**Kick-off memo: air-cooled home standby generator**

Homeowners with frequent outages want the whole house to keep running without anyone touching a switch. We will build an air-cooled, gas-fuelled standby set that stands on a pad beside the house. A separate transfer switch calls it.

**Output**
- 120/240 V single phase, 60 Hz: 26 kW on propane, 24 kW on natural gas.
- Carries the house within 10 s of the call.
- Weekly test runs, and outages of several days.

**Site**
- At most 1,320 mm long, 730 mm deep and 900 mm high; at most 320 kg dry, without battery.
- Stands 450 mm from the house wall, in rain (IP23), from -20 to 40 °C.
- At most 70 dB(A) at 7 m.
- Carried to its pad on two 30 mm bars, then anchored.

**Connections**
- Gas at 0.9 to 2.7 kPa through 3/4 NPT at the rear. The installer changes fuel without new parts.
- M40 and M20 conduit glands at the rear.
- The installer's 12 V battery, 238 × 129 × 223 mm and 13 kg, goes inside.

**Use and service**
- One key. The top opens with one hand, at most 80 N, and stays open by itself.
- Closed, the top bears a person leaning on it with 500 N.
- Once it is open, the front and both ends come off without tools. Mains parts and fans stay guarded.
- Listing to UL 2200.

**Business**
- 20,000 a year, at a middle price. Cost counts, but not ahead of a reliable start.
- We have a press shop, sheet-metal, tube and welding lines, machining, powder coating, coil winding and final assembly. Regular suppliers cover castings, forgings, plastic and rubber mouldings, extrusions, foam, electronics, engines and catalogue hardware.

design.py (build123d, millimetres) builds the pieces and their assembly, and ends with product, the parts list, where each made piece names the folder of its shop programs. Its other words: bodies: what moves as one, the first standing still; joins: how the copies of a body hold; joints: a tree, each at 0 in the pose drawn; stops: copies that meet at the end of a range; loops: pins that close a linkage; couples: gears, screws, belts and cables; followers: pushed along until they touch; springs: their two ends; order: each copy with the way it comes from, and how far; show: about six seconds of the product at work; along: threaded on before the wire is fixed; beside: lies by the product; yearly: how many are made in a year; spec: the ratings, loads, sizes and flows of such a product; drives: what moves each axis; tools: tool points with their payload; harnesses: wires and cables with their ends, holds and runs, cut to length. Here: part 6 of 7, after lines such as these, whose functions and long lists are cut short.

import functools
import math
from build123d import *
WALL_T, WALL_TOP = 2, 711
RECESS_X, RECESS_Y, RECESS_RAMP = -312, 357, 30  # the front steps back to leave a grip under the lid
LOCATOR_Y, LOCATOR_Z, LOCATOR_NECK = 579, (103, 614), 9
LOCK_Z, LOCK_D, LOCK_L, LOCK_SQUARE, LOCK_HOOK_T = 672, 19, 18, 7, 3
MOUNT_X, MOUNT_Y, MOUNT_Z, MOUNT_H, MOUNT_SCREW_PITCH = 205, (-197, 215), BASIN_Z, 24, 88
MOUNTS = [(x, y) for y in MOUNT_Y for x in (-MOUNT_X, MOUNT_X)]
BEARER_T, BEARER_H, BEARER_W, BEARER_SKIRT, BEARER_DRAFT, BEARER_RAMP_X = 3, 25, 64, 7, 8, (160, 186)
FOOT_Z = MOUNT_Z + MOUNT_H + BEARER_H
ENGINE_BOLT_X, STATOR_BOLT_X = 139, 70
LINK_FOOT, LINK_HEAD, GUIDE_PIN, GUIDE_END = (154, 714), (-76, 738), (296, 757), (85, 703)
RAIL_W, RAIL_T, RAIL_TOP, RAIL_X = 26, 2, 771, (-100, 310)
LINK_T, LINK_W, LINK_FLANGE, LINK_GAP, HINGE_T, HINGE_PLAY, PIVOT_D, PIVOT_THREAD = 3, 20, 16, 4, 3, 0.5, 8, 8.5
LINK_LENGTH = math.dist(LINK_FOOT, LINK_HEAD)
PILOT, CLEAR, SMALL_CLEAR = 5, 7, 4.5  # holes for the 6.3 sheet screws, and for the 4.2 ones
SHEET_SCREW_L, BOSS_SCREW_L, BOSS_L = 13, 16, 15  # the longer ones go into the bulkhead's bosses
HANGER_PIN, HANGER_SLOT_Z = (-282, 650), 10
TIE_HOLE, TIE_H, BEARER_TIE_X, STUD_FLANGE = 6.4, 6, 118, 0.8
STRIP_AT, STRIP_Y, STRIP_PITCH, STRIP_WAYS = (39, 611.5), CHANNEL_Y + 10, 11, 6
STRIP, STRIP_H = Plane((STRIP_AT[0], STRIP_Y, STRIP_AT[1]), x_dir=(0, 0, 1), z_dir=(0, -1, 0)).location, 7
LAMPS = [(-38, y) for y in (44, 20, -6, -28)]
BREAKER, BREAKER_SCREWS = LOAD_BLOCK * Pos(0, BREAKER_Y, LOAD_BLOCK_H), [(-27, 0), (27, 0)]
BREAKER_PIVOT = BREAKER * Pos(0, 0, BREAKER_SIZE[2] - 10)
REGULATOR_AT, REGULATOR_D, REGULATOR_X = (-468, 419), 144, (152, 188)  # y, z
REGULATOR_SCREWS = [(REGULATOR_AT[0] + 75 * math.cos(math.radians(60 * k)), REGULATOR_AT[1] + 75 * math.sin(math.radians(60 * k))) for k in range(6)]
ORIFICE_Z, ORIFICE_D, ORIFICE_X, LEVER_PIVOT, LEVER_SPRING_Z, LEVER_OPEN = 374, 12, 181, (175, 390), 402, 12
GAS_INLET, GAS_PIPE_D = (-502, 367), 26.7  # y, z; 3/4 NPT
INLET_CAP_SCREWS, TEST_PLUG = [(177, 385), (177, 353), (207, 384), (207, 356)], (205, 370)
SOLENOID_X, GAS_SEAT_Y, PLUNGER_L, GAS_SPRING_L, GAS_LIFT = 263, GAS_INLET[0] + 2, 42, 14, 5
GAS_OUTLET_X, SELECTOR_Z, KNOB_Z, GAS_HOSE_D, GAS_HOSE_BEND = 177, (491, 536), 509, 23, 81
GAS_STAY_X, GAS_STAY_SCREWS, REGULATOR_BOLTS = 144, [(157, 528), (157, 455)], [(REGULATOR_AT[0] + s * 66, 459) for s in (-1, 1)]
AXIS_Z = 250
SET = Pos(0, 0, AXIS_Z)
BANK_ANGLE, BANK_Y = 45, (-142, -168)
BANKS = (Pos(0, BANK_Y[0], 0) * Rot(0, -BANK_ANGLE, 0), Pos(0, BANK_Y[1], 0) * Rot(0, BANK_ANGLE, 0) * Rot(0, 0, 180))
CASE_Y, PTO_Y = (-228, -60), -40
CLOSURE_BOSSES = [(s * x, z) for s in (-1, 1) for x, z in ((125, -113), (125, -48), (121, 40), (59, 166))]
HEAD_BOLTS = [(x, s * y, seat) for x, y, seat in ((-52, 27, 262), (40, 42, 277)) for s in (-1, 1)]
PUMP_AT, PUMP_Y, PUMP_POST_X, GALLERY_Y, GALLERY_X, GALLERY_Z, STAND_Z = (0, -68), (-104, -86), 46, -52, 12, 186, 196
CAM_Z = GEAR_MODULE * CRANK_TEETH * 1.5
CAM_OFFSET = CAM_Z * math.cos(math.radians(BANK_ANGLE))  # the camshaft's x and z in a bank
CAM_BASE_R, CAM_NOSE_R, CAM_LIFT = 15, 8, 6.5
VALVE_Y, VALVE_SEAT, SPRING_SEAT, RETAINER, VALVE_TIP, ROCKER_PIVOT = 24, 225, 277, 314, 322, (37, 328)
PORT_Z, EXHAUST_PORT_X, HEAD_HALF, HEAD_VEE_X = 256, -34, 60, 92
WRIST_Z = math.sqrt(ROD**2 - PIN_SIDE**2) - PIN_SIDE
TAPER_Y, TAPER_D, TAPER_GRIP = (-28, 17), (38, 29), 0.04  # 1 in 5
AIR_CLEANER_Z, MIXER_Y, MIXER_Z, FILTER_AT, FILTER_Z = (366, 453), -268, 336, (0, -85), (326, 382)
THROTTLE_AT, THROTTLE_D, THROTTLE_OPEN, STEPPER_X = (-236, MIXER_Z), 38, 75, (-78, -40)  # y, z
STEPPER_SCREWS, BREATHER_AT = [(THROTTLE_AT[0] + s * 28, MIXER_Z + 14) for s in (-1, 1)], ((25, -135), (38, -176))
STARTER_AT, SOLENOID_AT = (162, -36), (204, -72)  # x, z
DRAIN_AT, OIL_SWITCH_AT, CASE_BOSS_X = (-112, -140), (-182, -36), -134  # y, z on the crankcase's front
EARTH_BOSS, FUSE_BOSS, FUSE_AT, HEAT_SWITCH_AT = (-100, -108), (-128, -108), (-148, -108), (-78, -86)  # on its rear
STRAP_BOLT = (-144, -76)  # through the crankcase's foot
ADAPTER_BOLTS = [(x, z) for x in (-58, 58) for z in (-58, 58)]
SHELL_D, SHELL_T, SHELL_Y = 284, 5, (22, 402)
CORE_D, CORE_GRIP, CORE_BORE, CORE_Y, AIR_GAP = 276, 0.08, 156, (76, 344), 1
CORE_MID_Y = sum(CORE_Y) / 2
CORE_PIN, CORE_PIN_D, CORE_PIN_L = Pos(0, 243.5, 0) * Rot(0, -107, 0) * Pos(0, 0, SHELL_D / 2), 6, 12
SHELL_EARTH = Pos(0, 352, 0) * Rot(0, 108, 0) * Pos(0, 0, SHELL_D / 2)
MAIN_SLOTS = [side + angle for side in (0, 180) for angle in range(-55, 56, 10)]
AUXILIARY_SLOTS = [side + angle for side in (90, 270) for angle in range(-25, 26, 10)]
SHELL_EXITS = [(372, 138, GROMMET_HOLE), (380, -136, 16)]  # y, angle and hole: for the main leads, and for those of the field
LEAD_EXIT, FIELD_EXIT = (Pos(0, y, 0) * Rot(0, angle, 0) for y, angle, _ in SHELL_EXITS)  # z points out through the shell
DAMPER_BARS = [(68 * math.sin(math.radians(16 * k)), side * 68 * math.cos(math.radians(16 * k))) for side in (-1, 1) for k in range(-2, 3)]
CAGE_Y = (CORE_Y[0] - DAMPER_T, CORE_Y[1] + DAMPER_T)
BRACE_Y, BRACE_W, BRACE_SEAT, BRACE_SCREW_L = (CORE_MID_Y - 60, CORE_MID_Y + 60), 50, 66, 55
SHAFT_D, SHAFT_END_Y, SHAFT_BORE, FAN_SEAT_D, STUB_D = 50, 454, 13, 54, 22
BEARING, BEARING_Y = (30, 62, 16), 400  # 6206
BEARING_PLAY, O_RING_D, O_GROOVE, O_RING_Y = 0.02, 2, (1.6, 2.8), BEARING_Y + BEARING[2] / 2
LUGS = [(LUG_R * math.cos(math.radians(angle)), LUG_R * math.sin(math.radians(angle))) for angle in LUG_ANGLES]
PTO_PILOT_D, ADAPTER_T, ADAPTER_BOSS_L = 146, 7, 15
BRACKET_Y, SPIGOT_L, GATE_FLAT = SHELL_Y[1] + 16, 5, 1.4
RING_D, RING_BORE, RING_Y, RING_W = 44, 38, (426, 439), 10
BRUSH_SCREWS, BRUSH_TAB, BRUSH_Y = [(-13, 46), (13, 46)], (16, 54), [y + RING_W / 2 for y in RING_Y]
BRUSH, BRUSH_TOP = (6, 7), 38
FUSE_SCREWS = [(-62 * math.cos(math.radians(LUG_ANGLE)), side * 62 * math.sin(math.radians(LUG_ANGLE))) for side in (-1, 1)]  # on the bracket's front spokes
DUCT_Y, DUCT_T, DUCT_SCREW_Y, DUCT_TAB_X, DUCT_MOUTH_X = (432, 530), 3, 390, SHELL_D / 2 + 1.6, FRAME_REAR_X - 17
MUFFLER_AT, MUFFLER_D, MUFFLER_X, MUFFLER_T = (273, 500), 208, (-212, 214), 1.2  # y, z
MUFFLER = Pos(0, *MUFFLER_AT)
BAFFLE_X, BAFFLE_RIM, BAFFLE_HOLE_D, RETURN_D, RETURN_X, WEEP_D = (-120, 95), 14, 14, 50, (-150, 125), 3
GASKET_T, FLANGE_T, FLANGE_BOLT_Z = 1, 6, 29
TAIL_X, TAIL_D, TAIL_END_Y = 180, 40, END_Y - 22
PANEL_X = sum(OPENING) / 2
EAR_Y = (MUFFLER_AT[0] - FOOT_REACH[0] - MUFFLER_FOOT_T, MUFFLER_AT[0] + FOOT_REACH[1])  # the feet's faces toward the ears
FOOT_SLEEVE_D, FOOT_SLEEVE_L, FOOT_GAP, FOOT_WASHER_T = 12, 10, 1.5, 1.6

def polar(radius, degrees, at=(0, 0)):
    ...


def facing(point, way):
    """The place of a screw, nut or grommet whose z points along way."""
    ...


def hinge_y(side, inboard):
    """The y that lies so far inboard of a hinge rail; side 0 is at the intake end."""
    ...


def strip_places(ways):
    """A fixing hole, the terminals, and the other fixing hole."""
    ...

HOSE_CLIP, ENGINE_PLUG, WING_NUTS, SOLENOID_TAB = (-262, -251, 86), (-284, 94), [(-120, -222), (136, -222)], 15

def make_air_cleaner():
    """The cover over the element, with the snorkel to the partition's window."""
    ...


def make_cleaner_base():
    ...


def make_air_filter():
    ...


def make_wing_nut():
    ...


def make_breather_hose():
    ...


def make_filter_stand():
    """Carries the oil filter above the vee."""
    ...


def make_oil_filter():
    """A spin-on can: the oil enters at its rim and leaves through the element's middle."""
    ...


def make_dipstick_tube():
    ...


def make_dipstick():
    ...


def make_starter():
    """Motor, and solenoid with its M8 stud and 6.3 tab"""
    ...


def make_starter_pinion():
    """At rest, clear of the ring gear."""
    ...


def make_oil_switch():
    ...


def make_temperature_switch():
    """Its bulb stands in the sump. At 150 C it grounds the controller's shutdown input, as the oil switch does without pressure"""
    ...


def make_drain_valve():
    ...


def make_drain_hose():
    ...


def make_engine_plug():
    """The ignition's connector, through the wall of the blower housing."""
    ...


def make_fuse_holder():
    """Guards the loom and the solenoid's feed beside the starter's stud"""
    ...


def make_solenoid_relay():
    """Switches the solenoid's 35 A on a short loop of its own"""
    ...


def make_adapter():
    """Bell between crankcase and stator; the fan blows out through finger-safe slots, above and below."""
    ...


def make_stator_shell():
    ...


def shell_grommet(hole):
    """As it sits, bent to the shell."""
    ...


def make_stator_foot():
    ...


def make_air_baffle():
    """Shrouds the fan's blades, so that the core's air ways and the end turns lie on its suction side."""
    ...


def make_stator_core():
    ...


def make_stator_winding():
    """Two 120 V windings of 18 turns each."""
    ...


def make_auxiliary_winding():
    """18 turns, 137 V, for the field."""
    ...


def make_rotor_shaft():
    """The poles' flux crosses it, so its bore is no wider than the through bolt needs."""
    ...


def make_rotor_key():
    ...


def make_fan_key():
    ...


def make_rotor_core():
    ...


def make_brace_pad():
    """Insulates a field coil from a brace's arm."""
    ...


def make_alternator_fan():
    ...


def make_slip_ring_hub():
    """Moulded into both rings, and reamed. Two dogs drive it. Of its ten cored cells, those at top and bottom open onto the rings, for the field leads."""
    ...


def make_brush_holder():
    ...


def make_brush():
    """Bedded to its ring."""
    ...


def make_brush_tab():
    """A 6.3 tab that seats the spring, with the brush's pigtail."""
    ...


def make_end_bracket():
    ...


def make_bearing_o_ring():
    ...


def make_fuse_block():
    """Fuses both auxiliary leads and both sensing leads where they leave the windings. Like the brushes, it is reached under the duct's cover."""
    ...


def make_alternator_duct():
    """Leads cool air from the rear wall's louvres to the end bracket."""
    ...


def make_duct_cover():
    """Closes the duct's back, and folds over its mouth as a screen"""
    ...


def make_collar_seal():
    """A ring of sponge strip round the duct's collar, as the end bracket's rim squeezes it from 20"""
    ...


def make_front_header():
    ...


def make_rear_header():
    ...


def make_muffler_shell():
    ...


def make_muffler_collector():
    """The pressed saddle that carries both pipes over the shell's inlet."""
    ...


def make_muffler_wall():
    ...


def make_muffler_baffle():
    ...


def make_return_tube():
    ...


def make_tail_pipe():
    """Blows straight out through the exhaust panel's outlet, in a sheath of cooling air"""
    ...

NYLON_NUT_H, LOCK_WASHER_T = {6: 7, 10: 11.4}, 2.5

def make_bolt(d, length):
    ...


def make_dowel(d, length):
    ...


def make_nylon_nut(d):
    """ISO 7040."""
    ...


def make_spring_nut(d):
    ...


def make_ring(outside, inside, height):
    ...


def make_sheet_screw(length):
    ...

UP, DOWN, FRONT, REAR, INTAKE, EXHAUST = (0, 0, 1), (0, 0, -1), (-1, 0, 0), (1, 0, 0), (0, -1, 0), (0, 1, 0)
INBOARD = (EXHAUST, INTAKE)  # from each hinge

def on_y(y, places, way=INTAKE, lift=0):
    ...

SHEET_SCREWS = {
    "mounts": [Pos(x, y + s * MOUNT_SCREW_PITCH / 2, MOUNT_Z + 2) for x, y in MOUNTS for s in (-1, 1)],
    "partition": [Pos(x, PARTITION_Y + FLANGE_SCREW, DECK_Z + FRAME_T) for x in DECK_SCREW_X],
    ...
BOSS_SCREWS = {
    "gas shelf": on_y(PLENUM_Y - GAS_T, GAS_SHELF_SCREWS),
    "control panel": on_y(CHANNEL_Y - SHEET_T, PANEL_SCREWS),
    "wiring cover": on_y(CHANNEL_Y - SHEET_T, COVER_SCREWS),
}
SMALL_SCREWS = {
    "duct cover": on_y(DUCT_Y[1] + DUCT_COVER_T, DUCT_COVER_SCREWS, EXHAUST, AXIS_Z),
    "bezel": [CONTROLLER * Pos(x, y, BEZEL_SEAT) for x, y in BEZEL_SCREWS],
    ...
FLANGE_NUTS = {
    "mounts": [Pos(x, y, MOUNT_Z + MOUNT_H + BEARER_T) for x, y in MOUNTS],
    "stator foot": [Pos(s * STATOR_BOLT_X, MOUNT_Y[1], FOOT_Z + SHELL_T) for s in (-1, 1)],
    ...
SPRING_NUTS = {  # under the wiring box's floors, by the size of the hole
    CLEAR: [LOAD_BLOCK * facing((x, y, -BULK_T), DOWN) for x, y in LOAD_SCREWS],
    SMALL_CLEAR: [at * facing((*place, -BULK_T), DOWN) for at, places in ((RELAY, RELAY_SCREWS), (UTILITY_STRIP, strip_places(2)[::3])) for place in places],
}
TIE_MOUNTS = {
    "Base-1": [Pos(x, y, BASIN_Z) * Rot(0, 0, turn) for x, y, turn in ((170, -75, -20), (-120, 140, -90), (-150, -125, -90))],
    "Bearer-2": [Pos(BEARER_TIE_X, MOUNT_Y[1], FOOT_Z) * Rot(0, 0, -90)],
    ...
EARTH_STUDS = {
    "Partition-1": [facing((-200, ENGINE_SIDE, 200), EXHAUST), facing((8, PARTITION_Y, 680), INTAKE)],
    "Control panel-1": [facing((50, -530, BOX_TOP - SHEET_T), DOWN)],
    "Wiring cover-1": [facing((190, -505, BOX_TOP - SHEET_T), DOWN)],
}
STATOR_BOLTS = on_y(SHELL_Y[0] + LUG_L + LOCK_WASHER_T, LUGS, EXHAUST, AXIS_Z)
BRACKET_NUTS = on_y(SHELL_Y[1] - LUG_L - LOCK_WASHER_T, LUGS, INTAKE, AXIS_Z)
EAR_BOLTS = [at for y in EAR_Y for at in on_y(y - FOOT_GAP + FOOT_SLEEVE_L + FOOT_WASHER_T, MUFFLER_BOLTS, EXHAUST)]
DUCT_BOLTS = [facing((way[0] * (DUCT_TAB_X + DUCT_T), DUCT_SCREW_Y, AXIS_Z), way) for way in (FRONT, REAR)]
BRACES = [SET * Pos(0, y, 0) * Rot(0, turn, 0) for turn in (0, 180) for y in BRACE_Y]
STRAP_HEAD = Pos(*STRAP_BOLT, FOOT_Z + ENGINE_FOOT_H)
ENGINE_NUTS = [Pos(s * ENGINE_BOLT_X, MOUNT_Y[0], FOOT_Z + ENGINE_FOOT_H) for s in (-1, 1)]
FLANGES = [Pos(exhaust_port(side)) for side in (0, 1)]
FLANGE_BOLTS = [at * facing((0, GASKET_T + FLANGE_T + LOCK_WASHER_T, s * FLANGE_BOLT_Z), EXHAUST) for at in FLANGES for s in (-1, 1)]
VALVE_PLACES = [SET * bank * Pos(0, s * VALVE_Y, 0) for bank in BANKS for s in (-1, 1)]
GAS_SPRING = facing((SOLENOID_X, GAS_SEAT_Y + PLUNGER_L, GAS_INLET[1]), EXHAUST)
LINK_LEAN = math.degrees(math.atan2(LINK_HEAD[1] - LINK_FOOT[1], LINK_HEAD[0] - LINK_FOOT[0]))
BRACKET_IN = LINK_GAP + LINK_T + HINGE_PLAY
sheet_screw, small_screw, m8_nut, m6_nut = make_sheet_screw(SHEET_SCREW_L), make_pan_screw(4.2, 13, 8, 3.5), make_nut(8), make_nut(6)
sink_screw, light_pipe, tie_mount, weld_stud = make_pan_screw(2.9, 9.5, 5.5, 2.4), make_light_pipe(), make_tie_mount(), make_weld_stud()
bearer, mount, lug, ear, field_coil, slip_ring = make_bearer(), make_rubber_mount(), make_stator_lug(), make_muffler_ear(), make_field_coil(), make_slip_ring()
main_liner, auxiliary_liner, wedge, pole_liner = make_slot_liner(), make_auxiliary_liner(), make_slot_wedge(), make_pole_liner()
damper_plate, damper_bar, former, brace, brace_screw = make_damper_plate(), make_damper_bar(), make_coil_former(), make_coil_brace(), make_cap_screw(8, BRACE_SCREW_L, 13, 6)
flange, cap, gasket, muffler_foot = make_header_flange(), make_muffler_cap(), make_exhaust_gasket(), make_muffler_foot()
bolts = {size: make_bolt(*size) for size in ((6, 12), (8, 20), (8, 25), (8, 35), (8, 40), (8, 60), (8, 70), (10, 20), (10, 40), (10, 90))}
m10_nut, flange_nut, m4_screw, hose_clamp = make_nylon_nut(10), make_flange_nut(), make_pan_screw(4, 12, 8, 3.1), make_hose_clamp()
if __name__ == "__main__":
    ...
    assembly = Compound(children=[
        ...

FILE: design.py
        *[SET * facing((STEPPER_X[1] - 2, y, z), FRONT) * m4_screw for y, z in STEPPER_SCREWS],  # Stepper screw
        SET * make_cleaner_base(),  # Cleaner base-1
        SET * make_air_filter(),  # Air filter-1
        SET * make_air_cleaner(),  # Air cleaner-1
        *[SET * Pos(x, y, AIR_CLEANER_Z[1] - 13) * make_wing_nut() for x, y in WING_NUTS],  # Wing nut
        SET * make_breather_hose(),  # Breather hose-1
        SET * make_filter_stand(),  # Filter stand-1
        SET * make_oil_filter(),  # Oil filter-1
        SET * Pos(*FILTER_AT, FILTER_Z[0] + 3) * make_ring(54, 24, FILTER_Z[1] - FILTER_Z[0] - 4),  # Oil filter paper-1
        SET * make_dipstick_tube(),  # Dipstick tube-1
        SET * make_dipstick(),  # Dipstick-1
        SET * make_starter(),  # Starter-1
        SET * Pos(STARTER_AT[0], 0, STARTER_AT[1]) * make_starter_pinion(),  # Starter pinion-1
        SET * make_oil_switch(),  # Oil switch-1
        SET * make_temperature_switch(),  # Temperature switch-1
        SET * make_drain_valve(),  # Drain valve-1
        SET * make_drain_hose(),  # Drain hose-1
        SET * make_engine_plug(),  # Engine plug-1
        SET * make_fuse_holder(),  # Fuse holder-1
        SET * make_solenoid_relay(),  # Solenoid relay-1
        SET * facing((2 - CASE_BOSS_X, *FUSE_BOSS), REAR) * bolts[6, 12],  # Holder bolt-1
        SET * facing((-CASE_BOSS_X, *EARTH_BOSS), REAR) * bolts[6, 12],  # Earth bolt-1
        STRAP_HEAD * make_bolt(6, 40),  # Strap bolt-1
        facing((*STRAP_BOLT, FOOT_Z), DOWN) * make_nylon_nut(6),  # Strap nut-1

        *[Pos(x, y, MOUNT_Z) * mount for x, y in MOUNTS],  # Rubber mount
        *[Pos(0, y, MOUNT_Z + MOUNT_H) * bearer for y in MOUNT_Y],  # Bearer
        *[facing((s * ENGINE_BOLT_X, MOUNT_Y[0], FOOT_Z - BEARER_T), DOWN) * bolts[10, 40] for s in (-1, 1)],  # Engine bolt
        *[at * m10_nut for at in ENGINE_NUTS],  # M10 nut
        *[facing((s * STATOR_BOLT_X, MOUNT_Y[1], FOOT_Z - BEARER_T), DOWN) * bolts[8, 20] for s in (-1, 1)],  # Foot bolt
        SET * make_adapter(),  # Adapter-1
        *[at * bolts[10, 20] for at in on_y(PTO_Y + ADAPTER_T, ADAPTER_BOLTS, EXHAUST, AXIS_Z)],  # Adapter bolt
        SET * make_stator_shell(),  # Stator shell-1
        *[at * lug for y, way in zip(SHELL_Y, (EXHAUST, INTAKE)) for at in on_y(y, LUGS, way, AXIS_Z)],  # Stator lug

        SET * LEAD_EXIT * shell_grommet(SHELL_EXITS[0][2]),  # Lead grommet-1
        SET * FIELD_EXIT * shell_grommet(SHELL_EXITS[1][2]),  # Field grommet-1
        SET * SHELL_EARTH * bolts[6, 12],  # Earth bolt-2
        SET * make_stator_foot(),  # Stator foot-1
        SET * make_air_baffle(),  # Air baffle-1
        *[Pos(0, y - FOOT_GAP, 0) * ear for y in EAR_Y],  # Muffler ear
        *[at * bolts[8, 60] for at in STATOR_BOLTS],  # Stator bolt
        SET * make_stator_core(),  # Stator core-1
        SET * CORE_PIN * Pos(0, 0, -CORE_PIN_L) * make_dowel(CORE_PIN_D, CORE_PIN_L),  # Core pin-1
        *[SET * Rot(0, angle, 0) * main_liner for angle in MAIN_SLOTS],  # Slot liner
        *[SET * Rot(0, angle, 0) * auxiliary_liner for angle in AUXILIARY_SLOTS],  # Auxiliary liner
        *[SET * Rot(0, angle, 0) * wedge for angle in MAIN_SLOTS + AUXILIARY_SLOTS],  # Slot wedge
        SET * make_stator_winding(),  # Stator winding-1
        SET * make_auxiliary_winding(),  # Auxiliary winding-1
        SET * make_rotor_shaft(),  # Rotor shaft-1
        SET * make_rotor_key(),  # Rotor key-1
        SET * make_rotor_core(),  # Rotor core-1
        *[SET * Pos(0, y, 0) * damper_plate for y in (CAGE_Y[0], CORE_Y[1])],  # Damper plate
        *[SET * Pos(x, 0, z) * damper_bar for x, z in DAMPER_BARS],  # Damper bar
        *[SET * Pos(0, y, 0) * Rot(0, 0, turn) * former for y, turn in zip(CAGE_Y, (180, 0))],  # Coil former
        *[SET * Rot(0, turn, 0) * end * pole_liner for turn in (0, 180) for end in (Pos(0, 0, 0), Pos(0, 2 * CORE_MID_Y, 0) * Rot(0, 0, 180))],  # Pole liner
        *[SET * Rot(0, turn, 0) * field_coil for turn in (0, 180)],  # Field coil
        *[at * brace for at in BRACES],  # Coil brace
        *[at * Rot(turn, 0, 0) * make_brace_pad() for at in BRACES for turn in (0, 180)],  # Brace pad
        *[at * facing((BRACE_SEAT, 0, 0), REAR) * brace_screw for at in BRACES],  # Brace screw
        SET * make_fan_key(),  # Fan key-1
        SET * make_alternator_fan(),  # Alternator fan-1
        facing((0, BEARING_Y, AXIS_Z), EXHAUST) * make_ring(40.2, BEARING[0], BEARING[2]),  # Bearing inner ring-1
        facing((0, BEARING_Y, AXIS_Z), EXHAUST) * make_ring(BEARING[1], 40.3, BEARING[2]),  # Bearing outer ring-1
        SET * make_slip_ring_hub(),  # Slip ring hub-1
        *[SET * Pos(0, y, 0) * slip_ring for y in RING_Y],  # Slip ring
        facing((0, SHAFT_END_Y, AXIS_Z), EXHAUST) * make_ring(24, 13, 2.5),  # Rotor washer-1
        facing((0, SHAFT_END_Y + 2.5, AXIS_Z), EXHAUST) * make_bolt(12, 470),  # Rotor bolt-1
        SET * make_end_bracket(),  # End bracket-1
        facing((0, O_RING_Y, AXIS_Z), EXHAUST) * make_bearing_o_ring(),  # Bearing O-ring-1
        SET * make_fuse_block(),  # Fuse block-1
        *[at * m4_screw for at in on_y(BRACKET_Y + 4, FUSE_SCREWS, EXHAUST, AXIS_Z)],  # Fuse screw
        *[at * bolts[8, 70] for at in on_y(BRACKET_Y, LUGS, EXHAUST, AXIS_Z)],  # Bracket bolt
        SET * make_brush_holder(),  # Brush holder-1
        *[SET * Pos(0, y, 0) * make_brush() for y in BRUSH_Y],  # Brush
        *[SET * Pos(0, y, BRUSH_TOP) * make_ring(5.5, 4.5, BRUSH_TAB[1] - 0.4 - BRUSH_TOP) for y in BRUSH_Y],  # Brush spring
        *[SET * Pos(0, y, 0) * make_brush_tab() for y in BRUSH_Y],  # Brush tab
        *[at * m4_screw for at in on_y(BRACKET_Y + 4, BRUSH_SCREWS, EXHAUST, AXIS_Z)],  # Brush screw
        SET * make_alternator_duct(),  # Alternator duct-1
        SET * make_collar_seal(),  # Collar seal-1
        *[at * Pos(0, 0, -DUCT_T - 1.6) * make_ring(12, 6.4, 1.6) for at in DUCT_BOLTS],  # Duct washer
        *[at * bolts[6, 12] for at in DUCT_BOLTS],  # Duct bolt
        SET * make_duct_cover(),  # Duct cover-1

        MUFFLER * make_muffler_shell(),  # Muffler shell-1
        MUFFLER * make_muffler_collector(),  # Muffler collector-1
        *[MUFFLER * facing((x, 0, 0), way) * cap for x, way in zip(MUFFLER_X, (FRONT, REAR))],  # Muffler cap
        MUFFLER * facing((BAFFLE_X[0], 0, 0), FRONT) * make_muffler_baffle(),  # Muffler baffle-1
        MUFFLER * facing((BAFFLE_X[1], 0, 0), REAR) * make_muffler_wall(),  # Muffler wall-1
        MUFFLER * make_return_tube(),  # Return tube-1
        *[Pos(0, y, 0) * muffler_foot for y in EAR_Y],  # Muffler foot
        *[at * bolts[8, 25] for at in EAR_BOLTS],  # Muffler bolt
        *[at * Pos(0, 0, -FOOT_WASHER_T) * make_ring(16, 8.4, FOOT_WASHER_T) for at in EAR_BOLTS],  # Muffler washer
        *[at * Pos(0, 0, -FOOT_WASHER_T - FOOT_SLEEVE_L) * make_ring(FOOT_SLEEVE_D, 8.4, FOOT_SLEEVE_L) for at in EAR_BOLTS],  # Muffler sleeve
        MUFFLER * Pos(TAIL_X, 0, 0) * make_tail_pipe(),  # Tail pipe-1
        make_front_header(),  # Front header-1
        make_rear_header(),  # Rear header-1
        *[at * gasket for at in FLANGES],  # Exhaust gasket
        *[at * Pos(0, GASKET_T, 0) * flange for at in FLANGES],  # Header flange
        *[at * bolts[8, 20] for at in FLANGE_BOLTS],  # Flange bolt

        *[at * sheet_screw for group in SHEET_SCREWS.values() for at in group],  # Sheet screw
        *[at * make_sheet_screw(BOSS_SCREW_L) for group in BOSS_SCREWS.values() for at in group],  # Boss screw
        *[at * small_screw for group in SMALL_SCREWS.values() for at in group],  # Small screw
        *[at * make_spring_nut(6.3) for at in SPRING_NUTS[CLEAR]],  # Spring nut
        *[at * make_spring_nut(4.2) for at in SPRING_NUTS[SMALL_CLEAR]],  # Small spring nut
        *[at * m8_nut for at in BRACKET_NUTS],  # M8 nut
        *[at * Pos(0, 0, -LOCK_WASHER_T) * make_ring(16.6, 8.7, LOCK_WASHER_T) for at in STATOR_BOLTS + BRACKET_NUTS + FLANGE_BOLTS],  # Lock washer
        *[at * flange_nut for group in FLANGE_NUTS.values() for at in group],  # Flange nut
        *[at * tie_mount for group in TIE_MOUNTS.values() for at in group],  # Tie mount
        *[at * weld_stud for group in EARTH_STUDS.values() for at in group],  # Earth stud
        *[at * Pos(0, 0, STUD_FLANGE) * make_nylon_nut(6) for group in EARTH_STUDS.values() for at in group],  # Earth nut
    ])


# ---------------------------------------------------------------- the product

def copies(piece, count, first=1):
    return [f"{piece}-{k}" for k in range(first, first + count)]


def of_group(piece, table, group):
    before = list(table)[:list(table).index(group)]
    return copies(piece, len(table[group]), 1 + sum(len(table[name]) for name in before))


def put(names, way, travel):
    return {"put": [names] if isinstance(names, str) else names, "from": list(way), "travel": travel}


def fasten(names, places, travel=30):
    """A step for each way that these fasteners come from."""
    ways = {}
    for name, at in zip(names, places):
        ways.setdefault(tuple(round(v, 4) + 0 for v in at.z_axis.direction), []).append(name)
    return [put(same, way, travel) for way, same in ways.items()]


def led_in(names, places, travel):
    """Fasteners that are brought in from the front or the rear, whichever is nearer, and then along their axes."""
    return [{"put": [name], "path": [list(at.z_axis.direction * travel), [math.copysign(400, at.position.X) - at.position.X, 0, 0]]} for name, at in zip(names, places)]


def under_lid(name, way, travel):
    return {**put(name, way, travel), "aside": {copy: [0, 0, 300] for copy in BODIES["lid"]}}


def hinge_steps(side):
    end, inboard, outboard = ("Intake", "Exhaust")[side], INBOARD[side], INBOARD[1 - side]
    steps = [
        {"put": [f"{end} hinge bracket-1"]}, put(f"Pivot washer-{side + 1}", outboard, 20), put(f"{end} hinge link-1", UP, 60),
        put(f"Foot pivot-{side + 1}", outboard, 20), put(f"M6 nut-{2 * side + 1}", inboard, 15),
        put(f"Hinge rail-{side + 1}", UP, 80), {"put": [f"Guide pin-{side + 1}"], "path": [[0, outboard[1] * (RAIL_T + BRACKET_IN + PIVOT_THREAD + 0.2), 0], [0, 0, -110]]},
        put(f"M6 nut-{2 * side + 2}", inboard, 15), put(f"Head pivot-{side + 1}", inboard, 25), put(f"M6 nut-{side + 5}", outboard, 10)]
    return [{"group": f"hinge {side + 1}", "steps": steps}, put(f"@hinge {side + 1}", inboard, 90), *sheet_screws(f"{end.lower()} hinge", 90)]


def sheet_screws(group, travel=16, how=fasten):
    return how(of_group("Sheet screw", SHEET_SCREWS, group), SHEET_SCREWS[group], travel)


def boss_screws(group):
    return fasten(of_group("Boss screw", BOSS_SCREWS, group), BOSS_SCREWS[group], 19)


def small_screws(group):
    return fasten(of_group("Small screw", SMALL_SCREWS, group), SMALL_SCREWS[group], 16)


def flange_nuts(group, travel, how=fasten):
    return how(of_group("Flange nut", FLANGE_NUTS, group), FLANGE_NUTS[group], travel)


def tie_mounts(copy):
    return fasten(of_group("Tie mount", TIE_MOUNTS, copy), TIE_MOUNTS[copy], 15)


def earth_studs(copy):
    return [step for piece in ("Earth stud", "Earth nut") for step in fasten(of_group(piece, EARTH_STUDS, copy), EARTH_STUDS[copy], 70)]


def made(material, finish, *names):
    return {name: {"folder": name.lower().replace(" ", "_"), "material": material, "finish": finish} for name in names}


def bought(name, material, finish, **more):
    return {"bought": name, "material": material, "finish": finish, **{word: value for word, value in more.items() if value}}


def thread(d, pitch, start, end, male=False):
    return {"male": male, "d": d, "pitch": pitch, "from": list(start), "to": list(end)}


def point(at, x=0, y=0, z=0):
    return list((at * Pos(x, y, z)).position)


def shoulder_screw(length):
    return bought(f"low-head shoulder screw 8x{length} M6, with locking patch", "stainless steel 304", "stainless steel", threads=[thread(6, 1, (0, 0, 0), (0, 0, -PIVOT_THREAD), True)])


def tapping_screw(length):
    """The teeth under its head lock it, and bite through the paint for earth."""
    return bought(f"serrated hexagon washer head tapping screw ISO7053 6.3x{length} F, flat end", "bolt steel 23MnB4", ZINC,
                  threads=[thread(6.3, -1.8, (0, 0, 0), (0, 0, -length), True)])


def barrier_strip(ways):
    return bought(f"barrier terminal strip {ways}-way, pitch 11, 300 V 20 A", "PBT-GF30 V0", "black plastic",
                  threads=[thread(4, 0.7, (*place, STRIP_H), (*place, 1)) for place in strip_places(ways)[1:-1]])


def head_threads(side):
    return [thread(8, 1.25, (x, side * HEAD_HALF, z), (x, side * (HEAD_HALF - 16), z))
            for x, z in (polar(s * FLANGE_BOLT_Z, BANK_ANGLE, (EXHAUST_PORT_X, PORT_Z)) for s in (-1, 1))]


def selector_thread(male):
    return thread(20, 1.5, (GAS_OUTLET_X, REGULATOR_AT[0], SELECTOR_Z[0]), (GAS_OUTLET_X, REGULATOR_AT[0], SELECTOR_Z[0] - 10), male)


def unit(name, parts):
    """The pieces of a unit that is bought whole."""
    return {piece: bought(name, *look, threads=UNIT_THREADS.get(piece), grams=UNIT_GRAMS.get(piece)) for look, pieces in parts.items() for piece in pieces}


def unit_copies(parts):
    return [name for pieces in parts.values() for piece, count in pieces.items() for name in copies(piece, count)]


CASHMERE, GREY, GREY_PAINT, CHARCOAL, ZINC = "#aa9f8c paint", "#58585a plastic", "#626264 paint", "#2c2c2e rubber", "zinc steel"
ENGINE = "air-cooled V-twin gas engine 999 cm3, 27 kW at 3600 rpm, with 12 V starter"
ENGINE_PARTS = {  # by material and finish: each piece with its copies
    ("aluminium A380", "aluminium"): {"Crankcase": 1, "Closure plate": 1, "Oil pump": 1, "Connecting rod": 2, "Rod cap": 2, "Piston": 2, "Front head": 1, "Rear head": 1,
                                      "Intake manifold": 1, "Filter stand": 1},
    ("cast iron", "cast iron"): {"Cylinder liner": 2, "Piston ring": 6, "Flywheel": 1},
    ("steel C45", "steel"): {"Crankshaft": 1, "Camshaft": 1, "Pump gear": 1, "Wrist pin": 2, "Pushrod": 4, "Rocker": 4, "Valve": 4, "Flywheel key": 1, "Flywheel washer": 1,
                             "Ring gear": 1, "Starter pinion": 1, "Spark plug": 2},
    ("bolt steel 23MnB4", ZINC): {"Closure bolt": len(CLOSURE_BOSSES), "Head bolt": 2 * len(HEAD_BOLTS), "Rod bolt": 4, "Flywheel bolt": 1, "Fan bolt": 4},
    ("spring steel", "blackened steel"): {"Valve spring": 4, "Head gasket": 2},
    ("steel DC01", ZINC): {"Rocker cover": 2, "Lifting eye": 1, "Dipstick tube": 1, "Oil switch": 1},
    ("steel DC01", "aluminium"): {"Front baffle": 1, "Rear baffle": 1, "Baffle bracket": 1, "Back plate": 1, "Valley baffle": 1},
    ("steel DC01", "black paint"): {"Oil filter": 1, "Starter": 1},
    ("ferrite", "dark grey paint"): {"Ignition magnet": 1},
    ("brass CW617N", "brass"): {"Drain valve": 1, "Throttle": 1, "Temperature switch": 1},
    ("PA6-GF30", "black plastic"): {"Engine fan": 1, "Blower housing": 1, "Fan screen": 1, "Oil cap": 2, "Ignition coil": 2, "Air cleaner": 1, "Cleaner base": 1, "Wing nut": 2},
    ("PA6", "#e8c220 plastic"): {"Dipstick": 1},
    ("PA6", "white plastic"): {"Engine plug": 1},
    ("card", "#e6dcc0 plastic"): {"Air filter": 1, "Oil filter paper": 1},
    ("silicone", "black rubber"): {"Plug boot": 2, "Front plug lead": 1, "Rear plug lead": 1},
    ("rubber FKM", "black rubber"): {"Lip seal": 2},
    ("rubber NBR", "black rubber"): {"Drain hose": 1, "Breather hose": 1},
}
REGULATOR_PARTS = {
    ("aluminium A380", "#6b6154 paint"): {"Gas regulator": 1, "Regulator cover": 1, "Inlet cap": 1},
    ("aluminium 5052-H32", "aluminium"): {"Diaphragm plate": 1, "Regulator lever": 1},
    ("rubber NBR", "#a8623c plastic"): {"Diaphragm": 1},
    ("stainless spring steel 301", "stainless steel"): {"Regulator spring": 1},
    ("bolt steel 23MnB4", ZINC): {"Regulator screw": len(REGULATOR_SCREWS + INLET_CAP_SCREWS), "Test plug": 1},
}
GAS_VALVE_PARTS = {("brass CW617N", "#4a4234 paint"): {"Gas valve": 1}, ("PA6-GF30", "black plastic"): {"Gas valve coil": 1}, ("steel C45", "nickel"): {"Gas plunger": 1},
                   ("stainless spring steel 301", "stainless steel"): {"Plunger spring": 1}}
SELECTOR_PARTS = {("PA6-GF30", "black plastic"): {"Fuel selector": 1, "Selector knob": 1}}
BRUSH_PARTS = {("PBT-GF30 V0", "black plastic"): {"Brush holder": 1}, ("graphite", "#38383a plastic"): {"Brush": 2}, ("brass C260", "brass"): {"Brush tab": 2},
               ("stainless spring steel 301", "stainless steel"): {"Brush spring": 2}}
UNIT_GRAMS = {"Starter": 3600, "Ignition coil": 250, "Air filter": 220, "Gas valve coil": 220}
UNIT_THREADS = {
    "Gas regulator": [thread(GAS_PIPE_D, 1.814, (227, *GAS_INLET), (211, *GAS_INLET)), selector_thread(False)],
    "Regulator cover": [thread(6, 1, (GAS_STAY_X, *at), (GAS_STAY_X + 12, *at)) for at in REGULATOR_BOLTS],
    "Gas valve": [thread(GAS_PIPE_D, 1.814, (229, *GAS_INLET), (213, *GAS_INLET), True), thread(GAS_PIPE_D, 1.814, (308, *GAS_INLET), (290, *GAS_INLET))],
    "Fuel selector": [selector_thread(True)],
    "Crankcase": [thread(6, 1, (-CASE_BOSS_X, *at), (-CASE_BOSS_X - 13, *at)) for at in (EARTH_BOSS, FUSE_BOSS)],
    "Closure plate": [thread(10, 1.5, (x, PTO_Y, z), (x, CASE_Y[1] + 2, z)) for x, z in ADAPTER_BOLTS],
    "Crankshaft": [thread(12, 1.75, (0, TAPER_Y[1], 0), (0, -20, 0))],
    "Intake manifold": [thread(4, 0.7, (STEPPER_X[1], *at), (STEPPER_X[1] + 12, *at)) for at in STEPPER_SCREWS],
    "Front head": head_threads(1),
    "Rear head": head_threads(-1),
}

PIECES = {
    **made("aluminium 5052-H32", CASHMERE, "Base", "Lid", "Front wall", "Rear wall", "Exhaust panel", "Lid grip", "Long hanger", "Short hanger", "Foot hanger"),
    "Intake panel": {"folder": "end_panel", "material": "aluminium 5052-H32", "finish": CASHMERE},
    **made("foam", CHARCOAL, "Front liner", "Rear liner", "Intake lid liner", "Middle lid liner", "Exhaust lid liner", "Rib liner", "Inlet seal",
           "Front trough seal", "Rear trough seal"),
    **made("foam", "#303032 plastic", "Plenum liner"),
    **made("galvanised steel DX51D", ZINC, "Lid rib", "Hinge rail", "Intake hinge link", "Exhaust hinge link", "Intake hinge bracket", "Exhaust hinge bracket",
           "Partition", "Exhaust frame", "Exhaust sill", "Wall stay", "Heat shield", "Box barrier", "Side plate", "Gas shelf", "Gas stay", "Duct cover", "Lock hook"),
    **made("PP V0", GREY, "Bulkhead"),
    **made("steel DC01", GREY_PAINT, "Control panel", "Wiring cover"),
    **made("PC-ABS V0", "#26282b plastic", "Controller bezel", "Controller case"),
    **made("FR4", "green plastic", "Controller board"),
    **made("silicone", "#7fb4e0 plastic", "Keypad"),
    **made("silicone", "black rubber", "USB cap"),
    **made("silicone", "grey plastic", "Thermal pad"),
    **made("aluminium 6063-T6", "aluminium", "Regulator sink"),
    **made("PBT-GF30 V0", "black plastic", "Load block", "Slip ring hub"),
    **made("copper ETP", "copper", "Slip ring"),
    **made("copper ETP", "tin", "Load link"),
    **made("steel DC01", ZINC, "Bearer"),
    **made("aluminium A380", "aluminium", "Adapter", "End bracket", "Alternator fan"),
    **made("mild steel S235", "black paint", "Stator shell", "Stator lug", "Stator foot", "Muffler ear", "Air baffle"),
    **made("electrical steel M400-50A", "steel", "Stator core", "Rotor core"),
    **made("copper winding", "copper", "Stator winding", "Auxiliary winding", "Field coil"),
    **made("aramid paper", "#e6dcc0 plastic", "Slot liner", "Auxiliary liner", "Pole liner", "Slot wedge", "Brace pad"),
    **made("aluminium 1350", "aluminium", "Damper plate", "Damper bar"),
    **made("aluminium 6061-T6", "#8a3a2a paint", "Coil brace"),
    **made("steel C45", "steel", "Rotor shaft"),
    **made("PA6-GF30", "black plastic", "Alternator duct", "Coil former"),
    **made("stainless steel 304", "stainless steel", "Muffler shell", "Muffler collector", "Muffler cap", "Muffler baffle", "Muffler wall", "Return tube", "Muffler foot",
           "Tail pipe", "Outlet guard", "Front header", "Rear header", "Header flange"),
    **made("copper ETP", "copper", "Exhaust gasket"),
    **unit(ENGINE, ENGINE_PARTS),
    **{piece: bought("flanged stepper motor 42, 12 V 6 W, 0.3 N m", "steel DC01", ZINC, grams=grams) for piece, grams in (("Stepper case", 260), ("Stepper shaft", 60))},
    "Lid seal": bought("EPDM sponge bulb edge seal, 12 wide, free height 20", "foam", "#333335 rubber"),
    "Duct seal": bought("EPDM sponge strip 10 x 20, self-adhesive", "foam", "black rubber"),
    "Snorkel seal": bought("EPDM sponge strip 8 x 12, self-adhesive", "foam", "black rubber"),
    "Wall seal": bought("EPDM sponge strip 12 x 25, self-adhesive", "foam", "black rubber"),
    "Collar seal": bought("silicone sponge strip 10 x 20, 200 C, self-adhesive", "foam", "black rubber"),
    "Partition seal": bought("EPDM bulb seal 28, self-adhesive", "rubber EPDM", "black rubber"),
    "Striker": bought("self-clinching pin 6 x 40", "stainless steel 304", "stainless steel"),
    "Lock barrel": bought("quarter-turn cam lock 19 x 26", "zinc", "chrome", threads=[thread(LOCK_D, 1, (0, 0, 0), (LOCK_L - 0.1, 0, 0), True)]),
    "Lock plug": bought("quarter-turn cam lock 19 x 26", "zinc", "chrome", threads=[thread(5, 0.8, (LOCK_L + LOCK_HOOK_T - 0.2, 0, 0), (LOCK_L - 8, 0, 0))]),
    "Lock nut": bought("thin nut M19x1", "brass CW617N", "nickel", threads=[thread(LOCK_D, 1, (WALL_T, 0, 0), (WALL_T + 4, 0, 0))]),
    "Locator": bought("grooved nylon bush 17 x 8", "PA6", "black plastic"),
    "Grommet": bought("grommet for hole 32", "rubber EPDM", "black rubber"),
    "Lead grommet": bought("grommet for hole 32 in 4 mm plate", "rubber EPDM", "black rubber"),
    "Field grommet": bought("grommet for hole 16 in 4 mm plate", "rubber EPDM", "black rubber"),
    "Power grommet": bought("grommet for hole 44, bore 35", "rubber EPDM", "black rubber"),
    "Pipe grommet": bought("grommet for hole 44", "rubber EPDM", "black rubber"),
    "Blanking plug": bought("steel hole plug 32", "steel DC01", ZINC),
    "Lifting plug": bought("steel hole plug 38", "steel DC01", CASHMERE),
    "Pivot washer": bought("thrust washer 8.2 x 16 x 0.4", "phosphor bronze", "bronze"),
    "Muffler sleeve": bought("spacer sleeve 8.4 x 12 x 10", "stainless steel 420", "stainless steel"),
    "Foot pivot": shoulder_screw(4), "Head pivot": shoulder_screw(8), "Guide pin": shoulder_screw(10),
    "Display": bought("LCD module 2 x 16, I2C, 3.3 V 0.1 W", "glass", "#3c4a48 plastic", grams=25),
    **{piece: bought(f"flat spring nut for tapping screw {d}", "spring steel", "blackened steel") for piece, d in (("Spring nut", 6.3), ("Small spring nut", 4.2))},
    "Light pipe": bought("press-in light pipe 3 x 10", "PC", "clear"),
    "Breaker case": bought("circuit breaker 2-pole 125 A 240 V 10 kA", "BMC", "black plastic", grams=420),
    "Breaker handle": bought("circuit breaker 2-pole 125 A 240 V 10 kA", "PA6", "black plastic", grams=15),
    "Terminal strip": barrier_strip(STRIP_WAYS), "Utility strip": barrier_strip(2),
    "Start relay": bought("flanged relay, coil 12 V 1.8 W, contact 30 A, tabs 6.3", "PBT-GF30 V0", "black plastic", grams=35),
    **{piece: bought("sealed holder with blade fuses 10 A and 25 A 32 V, and plug-in relay, coil 12 V 1.8 W, contact 40 A", "PA6", "black plastic", grams=35)
       for piece in ("Fuse holder", "Solenoid relay")},
    "Earth bar": bought("earth bar 6-way, 2.5 to 25 mm2", "aluminium 6061-T6", "aluminium"),
    "Earth stud": bought("weld stud ISO 13918 PT M6x12", "mild steel S235", "copper", threads=[thread(6, 1, (0, 0, STUD_FLANGE), (0, 0, 12.8), True)]),
    "Tie mount": bought("push-in cable tie mount for hole 6.4, heat-stabilised", "PA6", "black plastic"),
    "Thermostat": bought("disc thermostat 1/2 inch, 12 V 1 A, opens at 90 C", "bakelite", "black plastic"),
    "Earth lug": bought("mechanical earth lug, 2.5 to 35 mm2", "aluminium 6061-T6", "aluminium"),
    "Neutral lug": bought("mechanical lug, 16 to 70 mm2, for an M8 stud", "aluminium 6061-T6", "aluminium"),
    "Plus clamp": bought("battery post clamp, plus", "brass CW617N", "nickel"),
    "Minus clamp": bought("battery post clamp, minus", "brass CW617N", "nickel"),
    "Plus sleeve": bought("heat-shrink sleeve 12, red", "rubber", "#b81c28 plastic"),
    "Plus boot": bought("battery terminal boot, red", "rubber", "#b81c28 plastic"),
    "Minus boot": bought("battery terminal boot, black", "rubber", "#303034 plastic"),
    "Battery strap": bought("battery hold-down strap 25 x 780, polypropylene webbing, with buckle and two eyelets", "PP V0", "black plastic"),
    "Warning label": bought("self-adhesive polycarbonate warning label 56 x 150, printed to order", "PC", "#e87a1c plastic"),
    **unit("zero-pressure gas regulator 3/4 NPT, 0.9 to 2.7 kPa", REGULATOR_PARTS),
    **unit("gas valve 3/4 NPT with solenoid actuator, 12 V 12 W, normally shut", GAS_VALVE_PARTS),
    **unit("dual-fuel orifice valve M20 with detent", SELECTOR_PARTS),
    "Gas hose": bought("gas hose 15 x 23", "rubber NBR", "black rubber"),
    "Hose clamp": bought("worm-drive hose clip DIN 3017, 16 to 27", "stainless steel 304", "stainless steel"),
    "Rubber mount": bought("flanged rubber mount 50 x 24, M8 stud", "rubber NR", "black rubber", grams=140,
                           threads=[thread(8, 1.25, (0, 0, MOUNT_H + 1), (0, 0, MOUNT_H + 15), True)]),
    **unit("brush holder with two carbon brushes, sprung 3 N, 10 A", BRUSH_PARTS),
    "Bearing inner ring": {"bought": "BEARING 6206"}, "Bearing outer ring": {"bought": "BEARING 6206"},
    "Bearing O-ring": bought("O-ring 62 x 2 FKM", "rubber FKM", "black rubber"),
    "Fuse block": bought("covered fuse block 4-pole, tabs 6.3, with ceramic fuses 5x20, 250 V, 1.5 kA: two T 6.3 A, two T 1 A", "PBT-GF30 V0", "black plastic", grams=45),
    "Flange nut": bought("serrated flange nut ISO4161 M8", "bolt steel 23MnB4", ZINC, threads=[thread(8, 1.25, (0, 0, 0), (0, 0, 8))]),
    "Rotor bolt": bought("hexagon bolt M12x470, 10.9", "alloy steel 42CrMo4", "blackened steel", threads=[thread(12, 1.75, (0, 0, -420), (0, 0, -470), True)]),
    "Rotor key": bought("parallel key DIN 6885 A 14x9x100", "steel C45", "steel"),
    "Fan key": bought("parallel key DIN 6885 A 5x5x18", "steel C45", "steel"),
    "Lock washer": bought("pair of wedge-locking washers DIN 25201 M8, 8.7 x 16.6 x 2.5", "spring steel", ZINC),
    "Sheet screw": tapping_screw(SHEET_SCREW_L), "Boss screw": tapping_screw(BOSS_SCREW_L),
    **{piece: {"bought": name} for piece, name in {
        "Small screw": "TAPPING 4.2x13", "Strip screw": "TAPPING 4.2x19", "Locator screw": "TAPPING 4.8x16", "Board screw": "TAPPING 2.9x13",
        "Sink screw": "TAPPING 2.9x9.5", "Thermostat screw": "TAPPING 2.9x9.5", "Terminal screw": "ISO7045 M4x5",
        "Hook screw": "ISO7045 M5x8", "Earth bolt": "ISO4017 M6x12", "Holder bolt": "ISO4017 M6x12", "Strap bolt": "ISO4017 M6x40", "Strap nut": "ISO7040 M6",
        "Brace screw": f"ISO4762 M8x{BRACE_SCREW_L}", "Core pin": "ISO2338 6x12",
        "Breaker screw": "TAPPING 4.2x13", "Fuse screw": "ISO7045 M4x12", "Brush screw": "ISO7045 M4x12", "Stepper screw": "ISO7045 M4x12",
        "Regulator bolt": "ISO4017 M6x12", "Duct bolt": "ISO4017 M6x12", "Duct washer": "ISO7089 M6",
        "Hanger pin": "ISO4017 M8x40", "Load stud": "ISO4017 M8x20",
        "Flange bolt": "ISO4017 M8x20", "Foot bolt": "ISO4017 M8x20", "Muffler bolt": "ISO4017 M8x25", "Muffler washer": "ISO7089 M8",
        "Stator bolt": "ISO4017 M8x60", "Bracket bolt": "ISO4017 M8x70",
        "Adapter bolt": "ISO4017 M10x20", "Engine bolt": "ISO4017 M10x40", "M6 nut": "ISO4032 M6", "Earth nut": "ISO7040 M6",
        "M8 nut": "ISO4032 M8", "M10 nut": "ISO7040 M10", "Rotor washer": "ISO7089 M12"}.items()},
}

LID_LINERS = ["Intake lid liner-1", "Middle lid liner-1", "Exhaust lid liner-1"]
FRONT_LINERS = ["Front liner-1", "Wall seal-1", "Front trough seal-1"]
REAR_LINERS = ["Rear liner-1", "Duct seal-1", "Rear trough seal-1"]
HANGERS = ["Long hanger-1", "Long hanger-2", "Short hanger-1", "Foot hanger-1"]
SHELL_PARTS = [*copies("Stator lug", 8), "Stator foot-1", *copies("Muffler ear", 2), "Air baffle-1"]
SLOT_LINERS = copies("Slot liner", len(MAIN_SLOTS)) + copies("Auxiliary liner", len(AUXILIARY_SLOTS))
SLOT_WEDGES = copies("Slot wedge", len(SLOT_LINERS))
BODIES = {
    "frame": [],
    "front wall": ["Front wall-1", *FRONT_LINERS, *copies("Lifting plug", 2), "Lock barrel-1", "Lock nut-1", *HANGERS, *copies("Locator", 4), *copies("Locator screw", 4)],
    "lock": ["Lock plug-1", "Lock hook-1", "Hook screw-1"],
    "exhaust panel": ["Exhaust panel-1", "Outlet guard-1", *of_group("Small screw", SMALL_SCREWS, "guard")],
    "link 1": ["Intake hinge link-1"],
    "link 2": ["Exhaust hinge link-1"],
    "lid": ["Lid-1", *LID_LINERS, "Lid seal-1", "Lid grip-1", "Striker-1", *copies("Lid rib", 2), *copies("Rib liner", 2), *copies("Hinge rail", 2), *copies("Head pivot", 2),
            *copies("M6 nut", 2, 5), *of_group("Sheet screw", SHEET_SCREWS, "rails"), *of_group("Sheet screw", SHEET_SCREWS, "ribs")],
    "breaker handle": ["Breaker handle-1"],
    "gas plunger": ["Gas plunger-1"],
    "regulator lever": ["Regulator lever-1"],
    "selector knob": ["Selector knob-1"],
    "rotor": ["Crankshaft-1", "Flywheel-1", "Flywheel key-1", "Flywheel washer-1", "Flywheel bolt-1", "Ring gear-1", "Ignition magnet-1", "Engine fan-1", *copies("Fan bolt", 4),
              "Rotor shaft-1", "Rotor core-1", *copies("Field coil", 2), "Alternator fan-1", "Bearing inner ring-1", "Slip ring hub-1",
              *copies("Slip ring", 2), "Rotor washer-1", "Rotor bolt-1", "Rotor key-1", "Fan key-1", *copies("Damper plate", 2), *copies("Damper bar", len(DAMPER_BARS)),
              *copies("Coil former", 2), *copies("Pole liner", 4), *copies("Coil brace", 4), *copies("Brace pad", 8), *copies("Brace screw", 4)],
    "camshaft": ["Camshaft-1"],
    "oil pump": ["Pump gear-1"],
    "throttle": ["Throttle-1", "Stepper shaft-1"],
    **{f"rod {k}": [f"Connecting rod-{k}", f"Rod cap-{k}", *copies("Rod bolt", 2, 2 * k - 1)] for k in (1, 2)},
    **{f"piston {k}": [f"Piston-{k}", f"Wrist pin-{k}", *copies("Piston ring", 3, 3 * k - 2)] for k in (1, 2)},
    **{f"{piece.lower()} {k}": [f"{piece}-{k}"] for piece in ("Pushrod", "Rocker", "Valve") for k in (1, 2, 3, 4)},
}

# Screws that go into tapped metal without a lock washer take threadlocker, which is no join here
JOINS = [
    *[[name, "Lid-1", "glue"] for name in (*LID_LINERS, "Lid seal-1", "Lid grip-1", *copies("Lid rib", 2))],
    ["Striker-1", "Lid grip-1", "press"],  # clinched: the sheet flows into a groove under its head
    *[[name, "Lid grip-1", "glue"] for name in copies("Lid rib", 2)], *[[f"Rib liner-{k}", f"Lid rib-{k}", "glue"] for k in (1, 2)],
    *[[name, "Front wall-1", "weld"] for name in HANGERS],  # spot welds
    *[[name, "Front wall-1", "glue"] for name in FRONT_LINERS], *[[name, "Rear wall-1", "glue"] for name in REAR_LINERS],
    *[[name, "Partition-1", "glue"] for name in ("Partition seal-1", "Inlet seal-1", "Snorkel seal-1", "Plenum liner-1")],
    ["Blanking plug-1", "Partition-1", "snap"], *[[name, wall, "snap"] for wall, first in (("Front wall-1", 1), ("Rear wall-1", 3)) for name in copies("Lifting plug", 2, first)],
    *[[name, copy, "snap"] for copy in TIE_MOUNTS for name in of_group("Tie mount", TIE_MOUNTS, copy)],
    *[[name, copy, "weld"] for copy in EARTH_STUDS for name in of_group("Earth stud", EARTH_STUDS, copy)],
    ["Collar seal-1", "Alternator duct-1", "glue"], ["Display-1", "Controller board-1", "solder"], ["Thermal pad-1", "Regulator sink-1", "glue"],
    ["Warning label-1", "Control panel-1", "glue"],

    *[[name, "Controller bezel-1", "press"] for name in ("USB cap-1", *copies("Light pipe", len(LAMPS)))],
    ["Plus sleeve-1", "Plus clamp-1", "press"], ["Plus boot-1", "Plus sleeve-1", "press"], ["Minus boot-1", "Minus clamp-1", "press"],  # shrunk or stretched on
    ["Gas hose-1", "Fuel selector-1", "press"], ["Gas hose-1", "Intake manifold-1", "press"], *[[name, "Gas hose-1", "clamp"] for name in copies("Hose clamp", 2)],
    *[[name, "Stator shell-1", "weld"] for name in SHELL_PARTS],  # MIG
    *[[name, "Stator shell-1", "press"] for name in ("Stator core-1", "Core pin-1", "Lead grommet-1", "Field grommet-1")],
    *[[name, "Stator core-1", "glue"] for name in (*SLOT_LINERS, *SLOT_WEDGES)],  # varnish
    ["Stator winding-1", "Slot liner-1", "glue"], ["Auxiliary winding-1", "Auxiliary liner-1", "glue"],
    ["Crankshaft-1", "Rotor shaft-1", "press"],  # the through bolt's 50 kN draw the taper up, and it then carries 460 N m
    *[[name, "Rotor shaft-1", "press"] for name in ("Rotor core-1", "Alternator fan-1", "Bearing inner ring-1", "Slip ring hub-1")],
    *[[bar, plate, "weld"] for bar in copies("Damper bar", len(DAMPER_BARS)) for plate in copies("Damper plate", 2)],  # TIG
    *[[name, "Rotor core-1", "glue"] for name in copies("Pole liner", 4)],  # epoxy, wet wound
    *[[f"Coil former-{k}", f"Damper plate-{k}", "glue"] for k in (1, 2)],
    *[[f"Field coil-{(k + 1) // 2}", f"Pole liner-{k}", "glue"] for k in (1, 2, 3, 4)],
    *[[name, f"Field coil-{coil}", "glue"] for name, coil in zip(copies("Brace pad", 8), (1, 2, 1, 2, 2, 1, 2, 1))],
    *[["Slip ring hub-1", name, "overmould"] for name in copies("Slip ring", 2)],
    *[["Bearing O-ring-1", name, "press"] for name in ("End bracket-1", "Bearing outer ring-1")], ["Stepper shaft-1", "Throttle-1", "press"],
    *[[name, "Muffler shell-1", "weld"] for name in ("Muffler collector-1", *copies("Muffler cap", 2), "Muffler foot-2", "Tail pipe-1")],  # TIG
    ["Muffler foot-1", "Muffler collector-1", "weld"],
    *[[disc, other, "weld"] for disc in ("Muffler baffle-1", "Muffler wall-1") for other in ("Muffler shell-1", "Return tube-1")],
    *[[pipe, other, "weld"] for k, pipe in enumerate(("Front header-1", "Rear header-1"), 1) for other in ("Muffler collector-1", f"Header flange-{k}")],
]


def link_swing():
    """The links' travel until the guide pins reach the far end of their slots."""
    stand, reach = math.dist(LINK_FOOT, GUIDE_PIN), math.dist(LINK_HEAD, GUIDE_END)
    to_pin = math.atan2(GUIDE_PIN[1] - LINK_FOOT[1], GUIDE_PIN[0] - LINK_FOOT[0])
    return round(LINK_LEAN - math.degrees(to_pin + math.acos((LINK_LENGTH**2 + stand**2 - reach**2) / (2 * LINK_LENGTH * stand))), 1)


def hinge_point(at, side):
    return [at[0], hinge_y(side, LINK_GAP + LINK_T / 2), at[1]]


def hinge(name, on, moves, at, axis=EXHAUST, **more):
    return {"name": name, "type": "hinge", "on": on, "moves": moves, "at": list(at), "axis": list(axis), **more}


def slide(name, on, moves, at, axis, **more):
    return {**hinge(name, on, moves, at, axis, **more), "type": "slide"}


LID_OPEN, PANEL_OFF = link_swing(), 300
GAS_ON = {"gas valve": GAS_LIFT, "regulator": LEVER_OPEN, "throttle": THROTTLE_OPEN}
BANK_AXES = [list(bank.z_axis.direction) for bank in BANKS]
JOINTS = [
    hinge("crank", "frame", "rotor", (0, 0, AXIS_Z)),
    hinge("camshaft", "frame", "camshaft", (0, BANK_Y[0], AXIS_Z + CAM_Z)),
    hinge("oil pump", "frame", "oil pump", (0, PUMP_Y[1] - 5, AXIS_Z + PUMP_AT[1])),
    hinge("throttle", "frame", "throttle", point(SET, STEPPER_X[1], *THROTTLE_AT), REAR, range=[0, THROTTLE_OPEN]),
    *[slide(f"piston {k}", "frame", f"piston {k}", point(SET * bank, z=WRIST_Z), BANK_AXES[k - 1]) for k, bank in enumerate(BANKS, 1)],
    *[hinge(f"wrist {k}", f"piston {k}", f"rod {k}", point(SET * bank, z=WRIST_Z)) for k, bank in enumerate(BANKS, 1)],
    *[slide(f"pushrod {k}", "frame", f"pushrod {k}", point(at, CAM_OFFSET, 0, 130), at.z_axis.direction, range=[0, CAM_LIFT + 0.5]) for k, at in enumerate(VALVE_PLACES, 1)],
    *[hinge(f"rocker {k}", "frame", f"rocker {k}", point(at, ROCKER_PIVOT[0], 0, ROCKER_PIVOT[1]), -at.y_axis.direction, range=[0, 12]) for k, at in enumerate(VALVE_PLACES, 1)],
    *[slide(f"valve {k}", "frame", f"valve {k}", point(at, z=SPRING_SEAT - 5), -at.z_axis.direction, range=[0, 8]) for k, at in enumerate(VALVE_PLACES, 1)],
    hinge("lid", "frame", "link 1", hinge_point(LINK_FOOT, 0), range=[0, LID_OPEN], after={"lock": 90}),
    hinge("lid tilt", "link 1", "lid", hinge_point(LINK_HEAD, 0)),
    hinge("second link", "frame", "link 2", hinge_point(LINK_FOOT, 1)),
    slide("exhaust panel", "frame", "exhaust panel", (PANEL_X, LOCATOR_Y, LOCATOR_Z[1]), (0, 1, 1), range=[0, PANEL_OFF], comes_out=True, holds_by="hand",
          after={"lock": 90, "lid": LID_OPEN}),
    slide("front wall", "frame", "front wall", (HANGER_PIN[0], 0, HANGER_PIN[1]), (-1, 0, 1), range=[0, 3 * PANEL_OFF], comes_out=True, holds_by="hand",
          after={"lock": 90, "lid": LID_OPEN, "exhaust panel": PANEL_OFF}),
    hinge("lock", "front wall", "lock", (RECESS_X, 0, LOCK_Z), FRONT, range=[0, 90], holds_by=["Lock barrel-1", "Lock plug-1"]),
    hinge("breaker", "frame", "breaker handle", BREAKER_PIVOT.position, BREAKER.y_axis.direction, range=[0, 50], holds_by=["Breaker case-1", "Breaker handle-1"]),
    slide("gas valve", "frame", "gas plunger", point(GAS_SPRING, z=-15), EXHAUST, range=[0, GAS_LIFT]),
    hinge("regulator", "frame", "regulator lever", (LEVER_PIVOT[0], REGULATOR_AT[0], LEVER_PIVOT[1]), range=[0, LEVER_OPEN], holds_by="load"),
    hinge("fuel", "frame", "selector knob", (GAS_OUTLET_X, REGULATOR_AT[0], KNOB_Z), range=[0, 90], holds_by=["Fuel selector-1", "Selector knob-1"]),
]

ORDER = [
    {"put": ["Base-1"]},
    put(copies("Rubber mount", 4), UP, 30), *sheet_screws("mounts"), *tie_mounts("Base-1"),
    put("Exhaust sill-1", UP, 30), *sheet_screws("sill"), put("Wall stay-1", UP, 30), *sheet_screws("wall stay"),
    {"group": "caged core", "steps": [
        {"put": ["Rotor core-1"]}, put(copies("Damper bar", len(DAMPER_BARS)), EXHAUST, 290), put("Damper plate-1", INTAKE, 20), put("Damper plate-2", EXHAUST, 20)]},
    {"group": "slip rings", "steps": [{"put": copies("Slip ring", 2)}, put("Slip ring hub-1", INTAKE, 40)]},
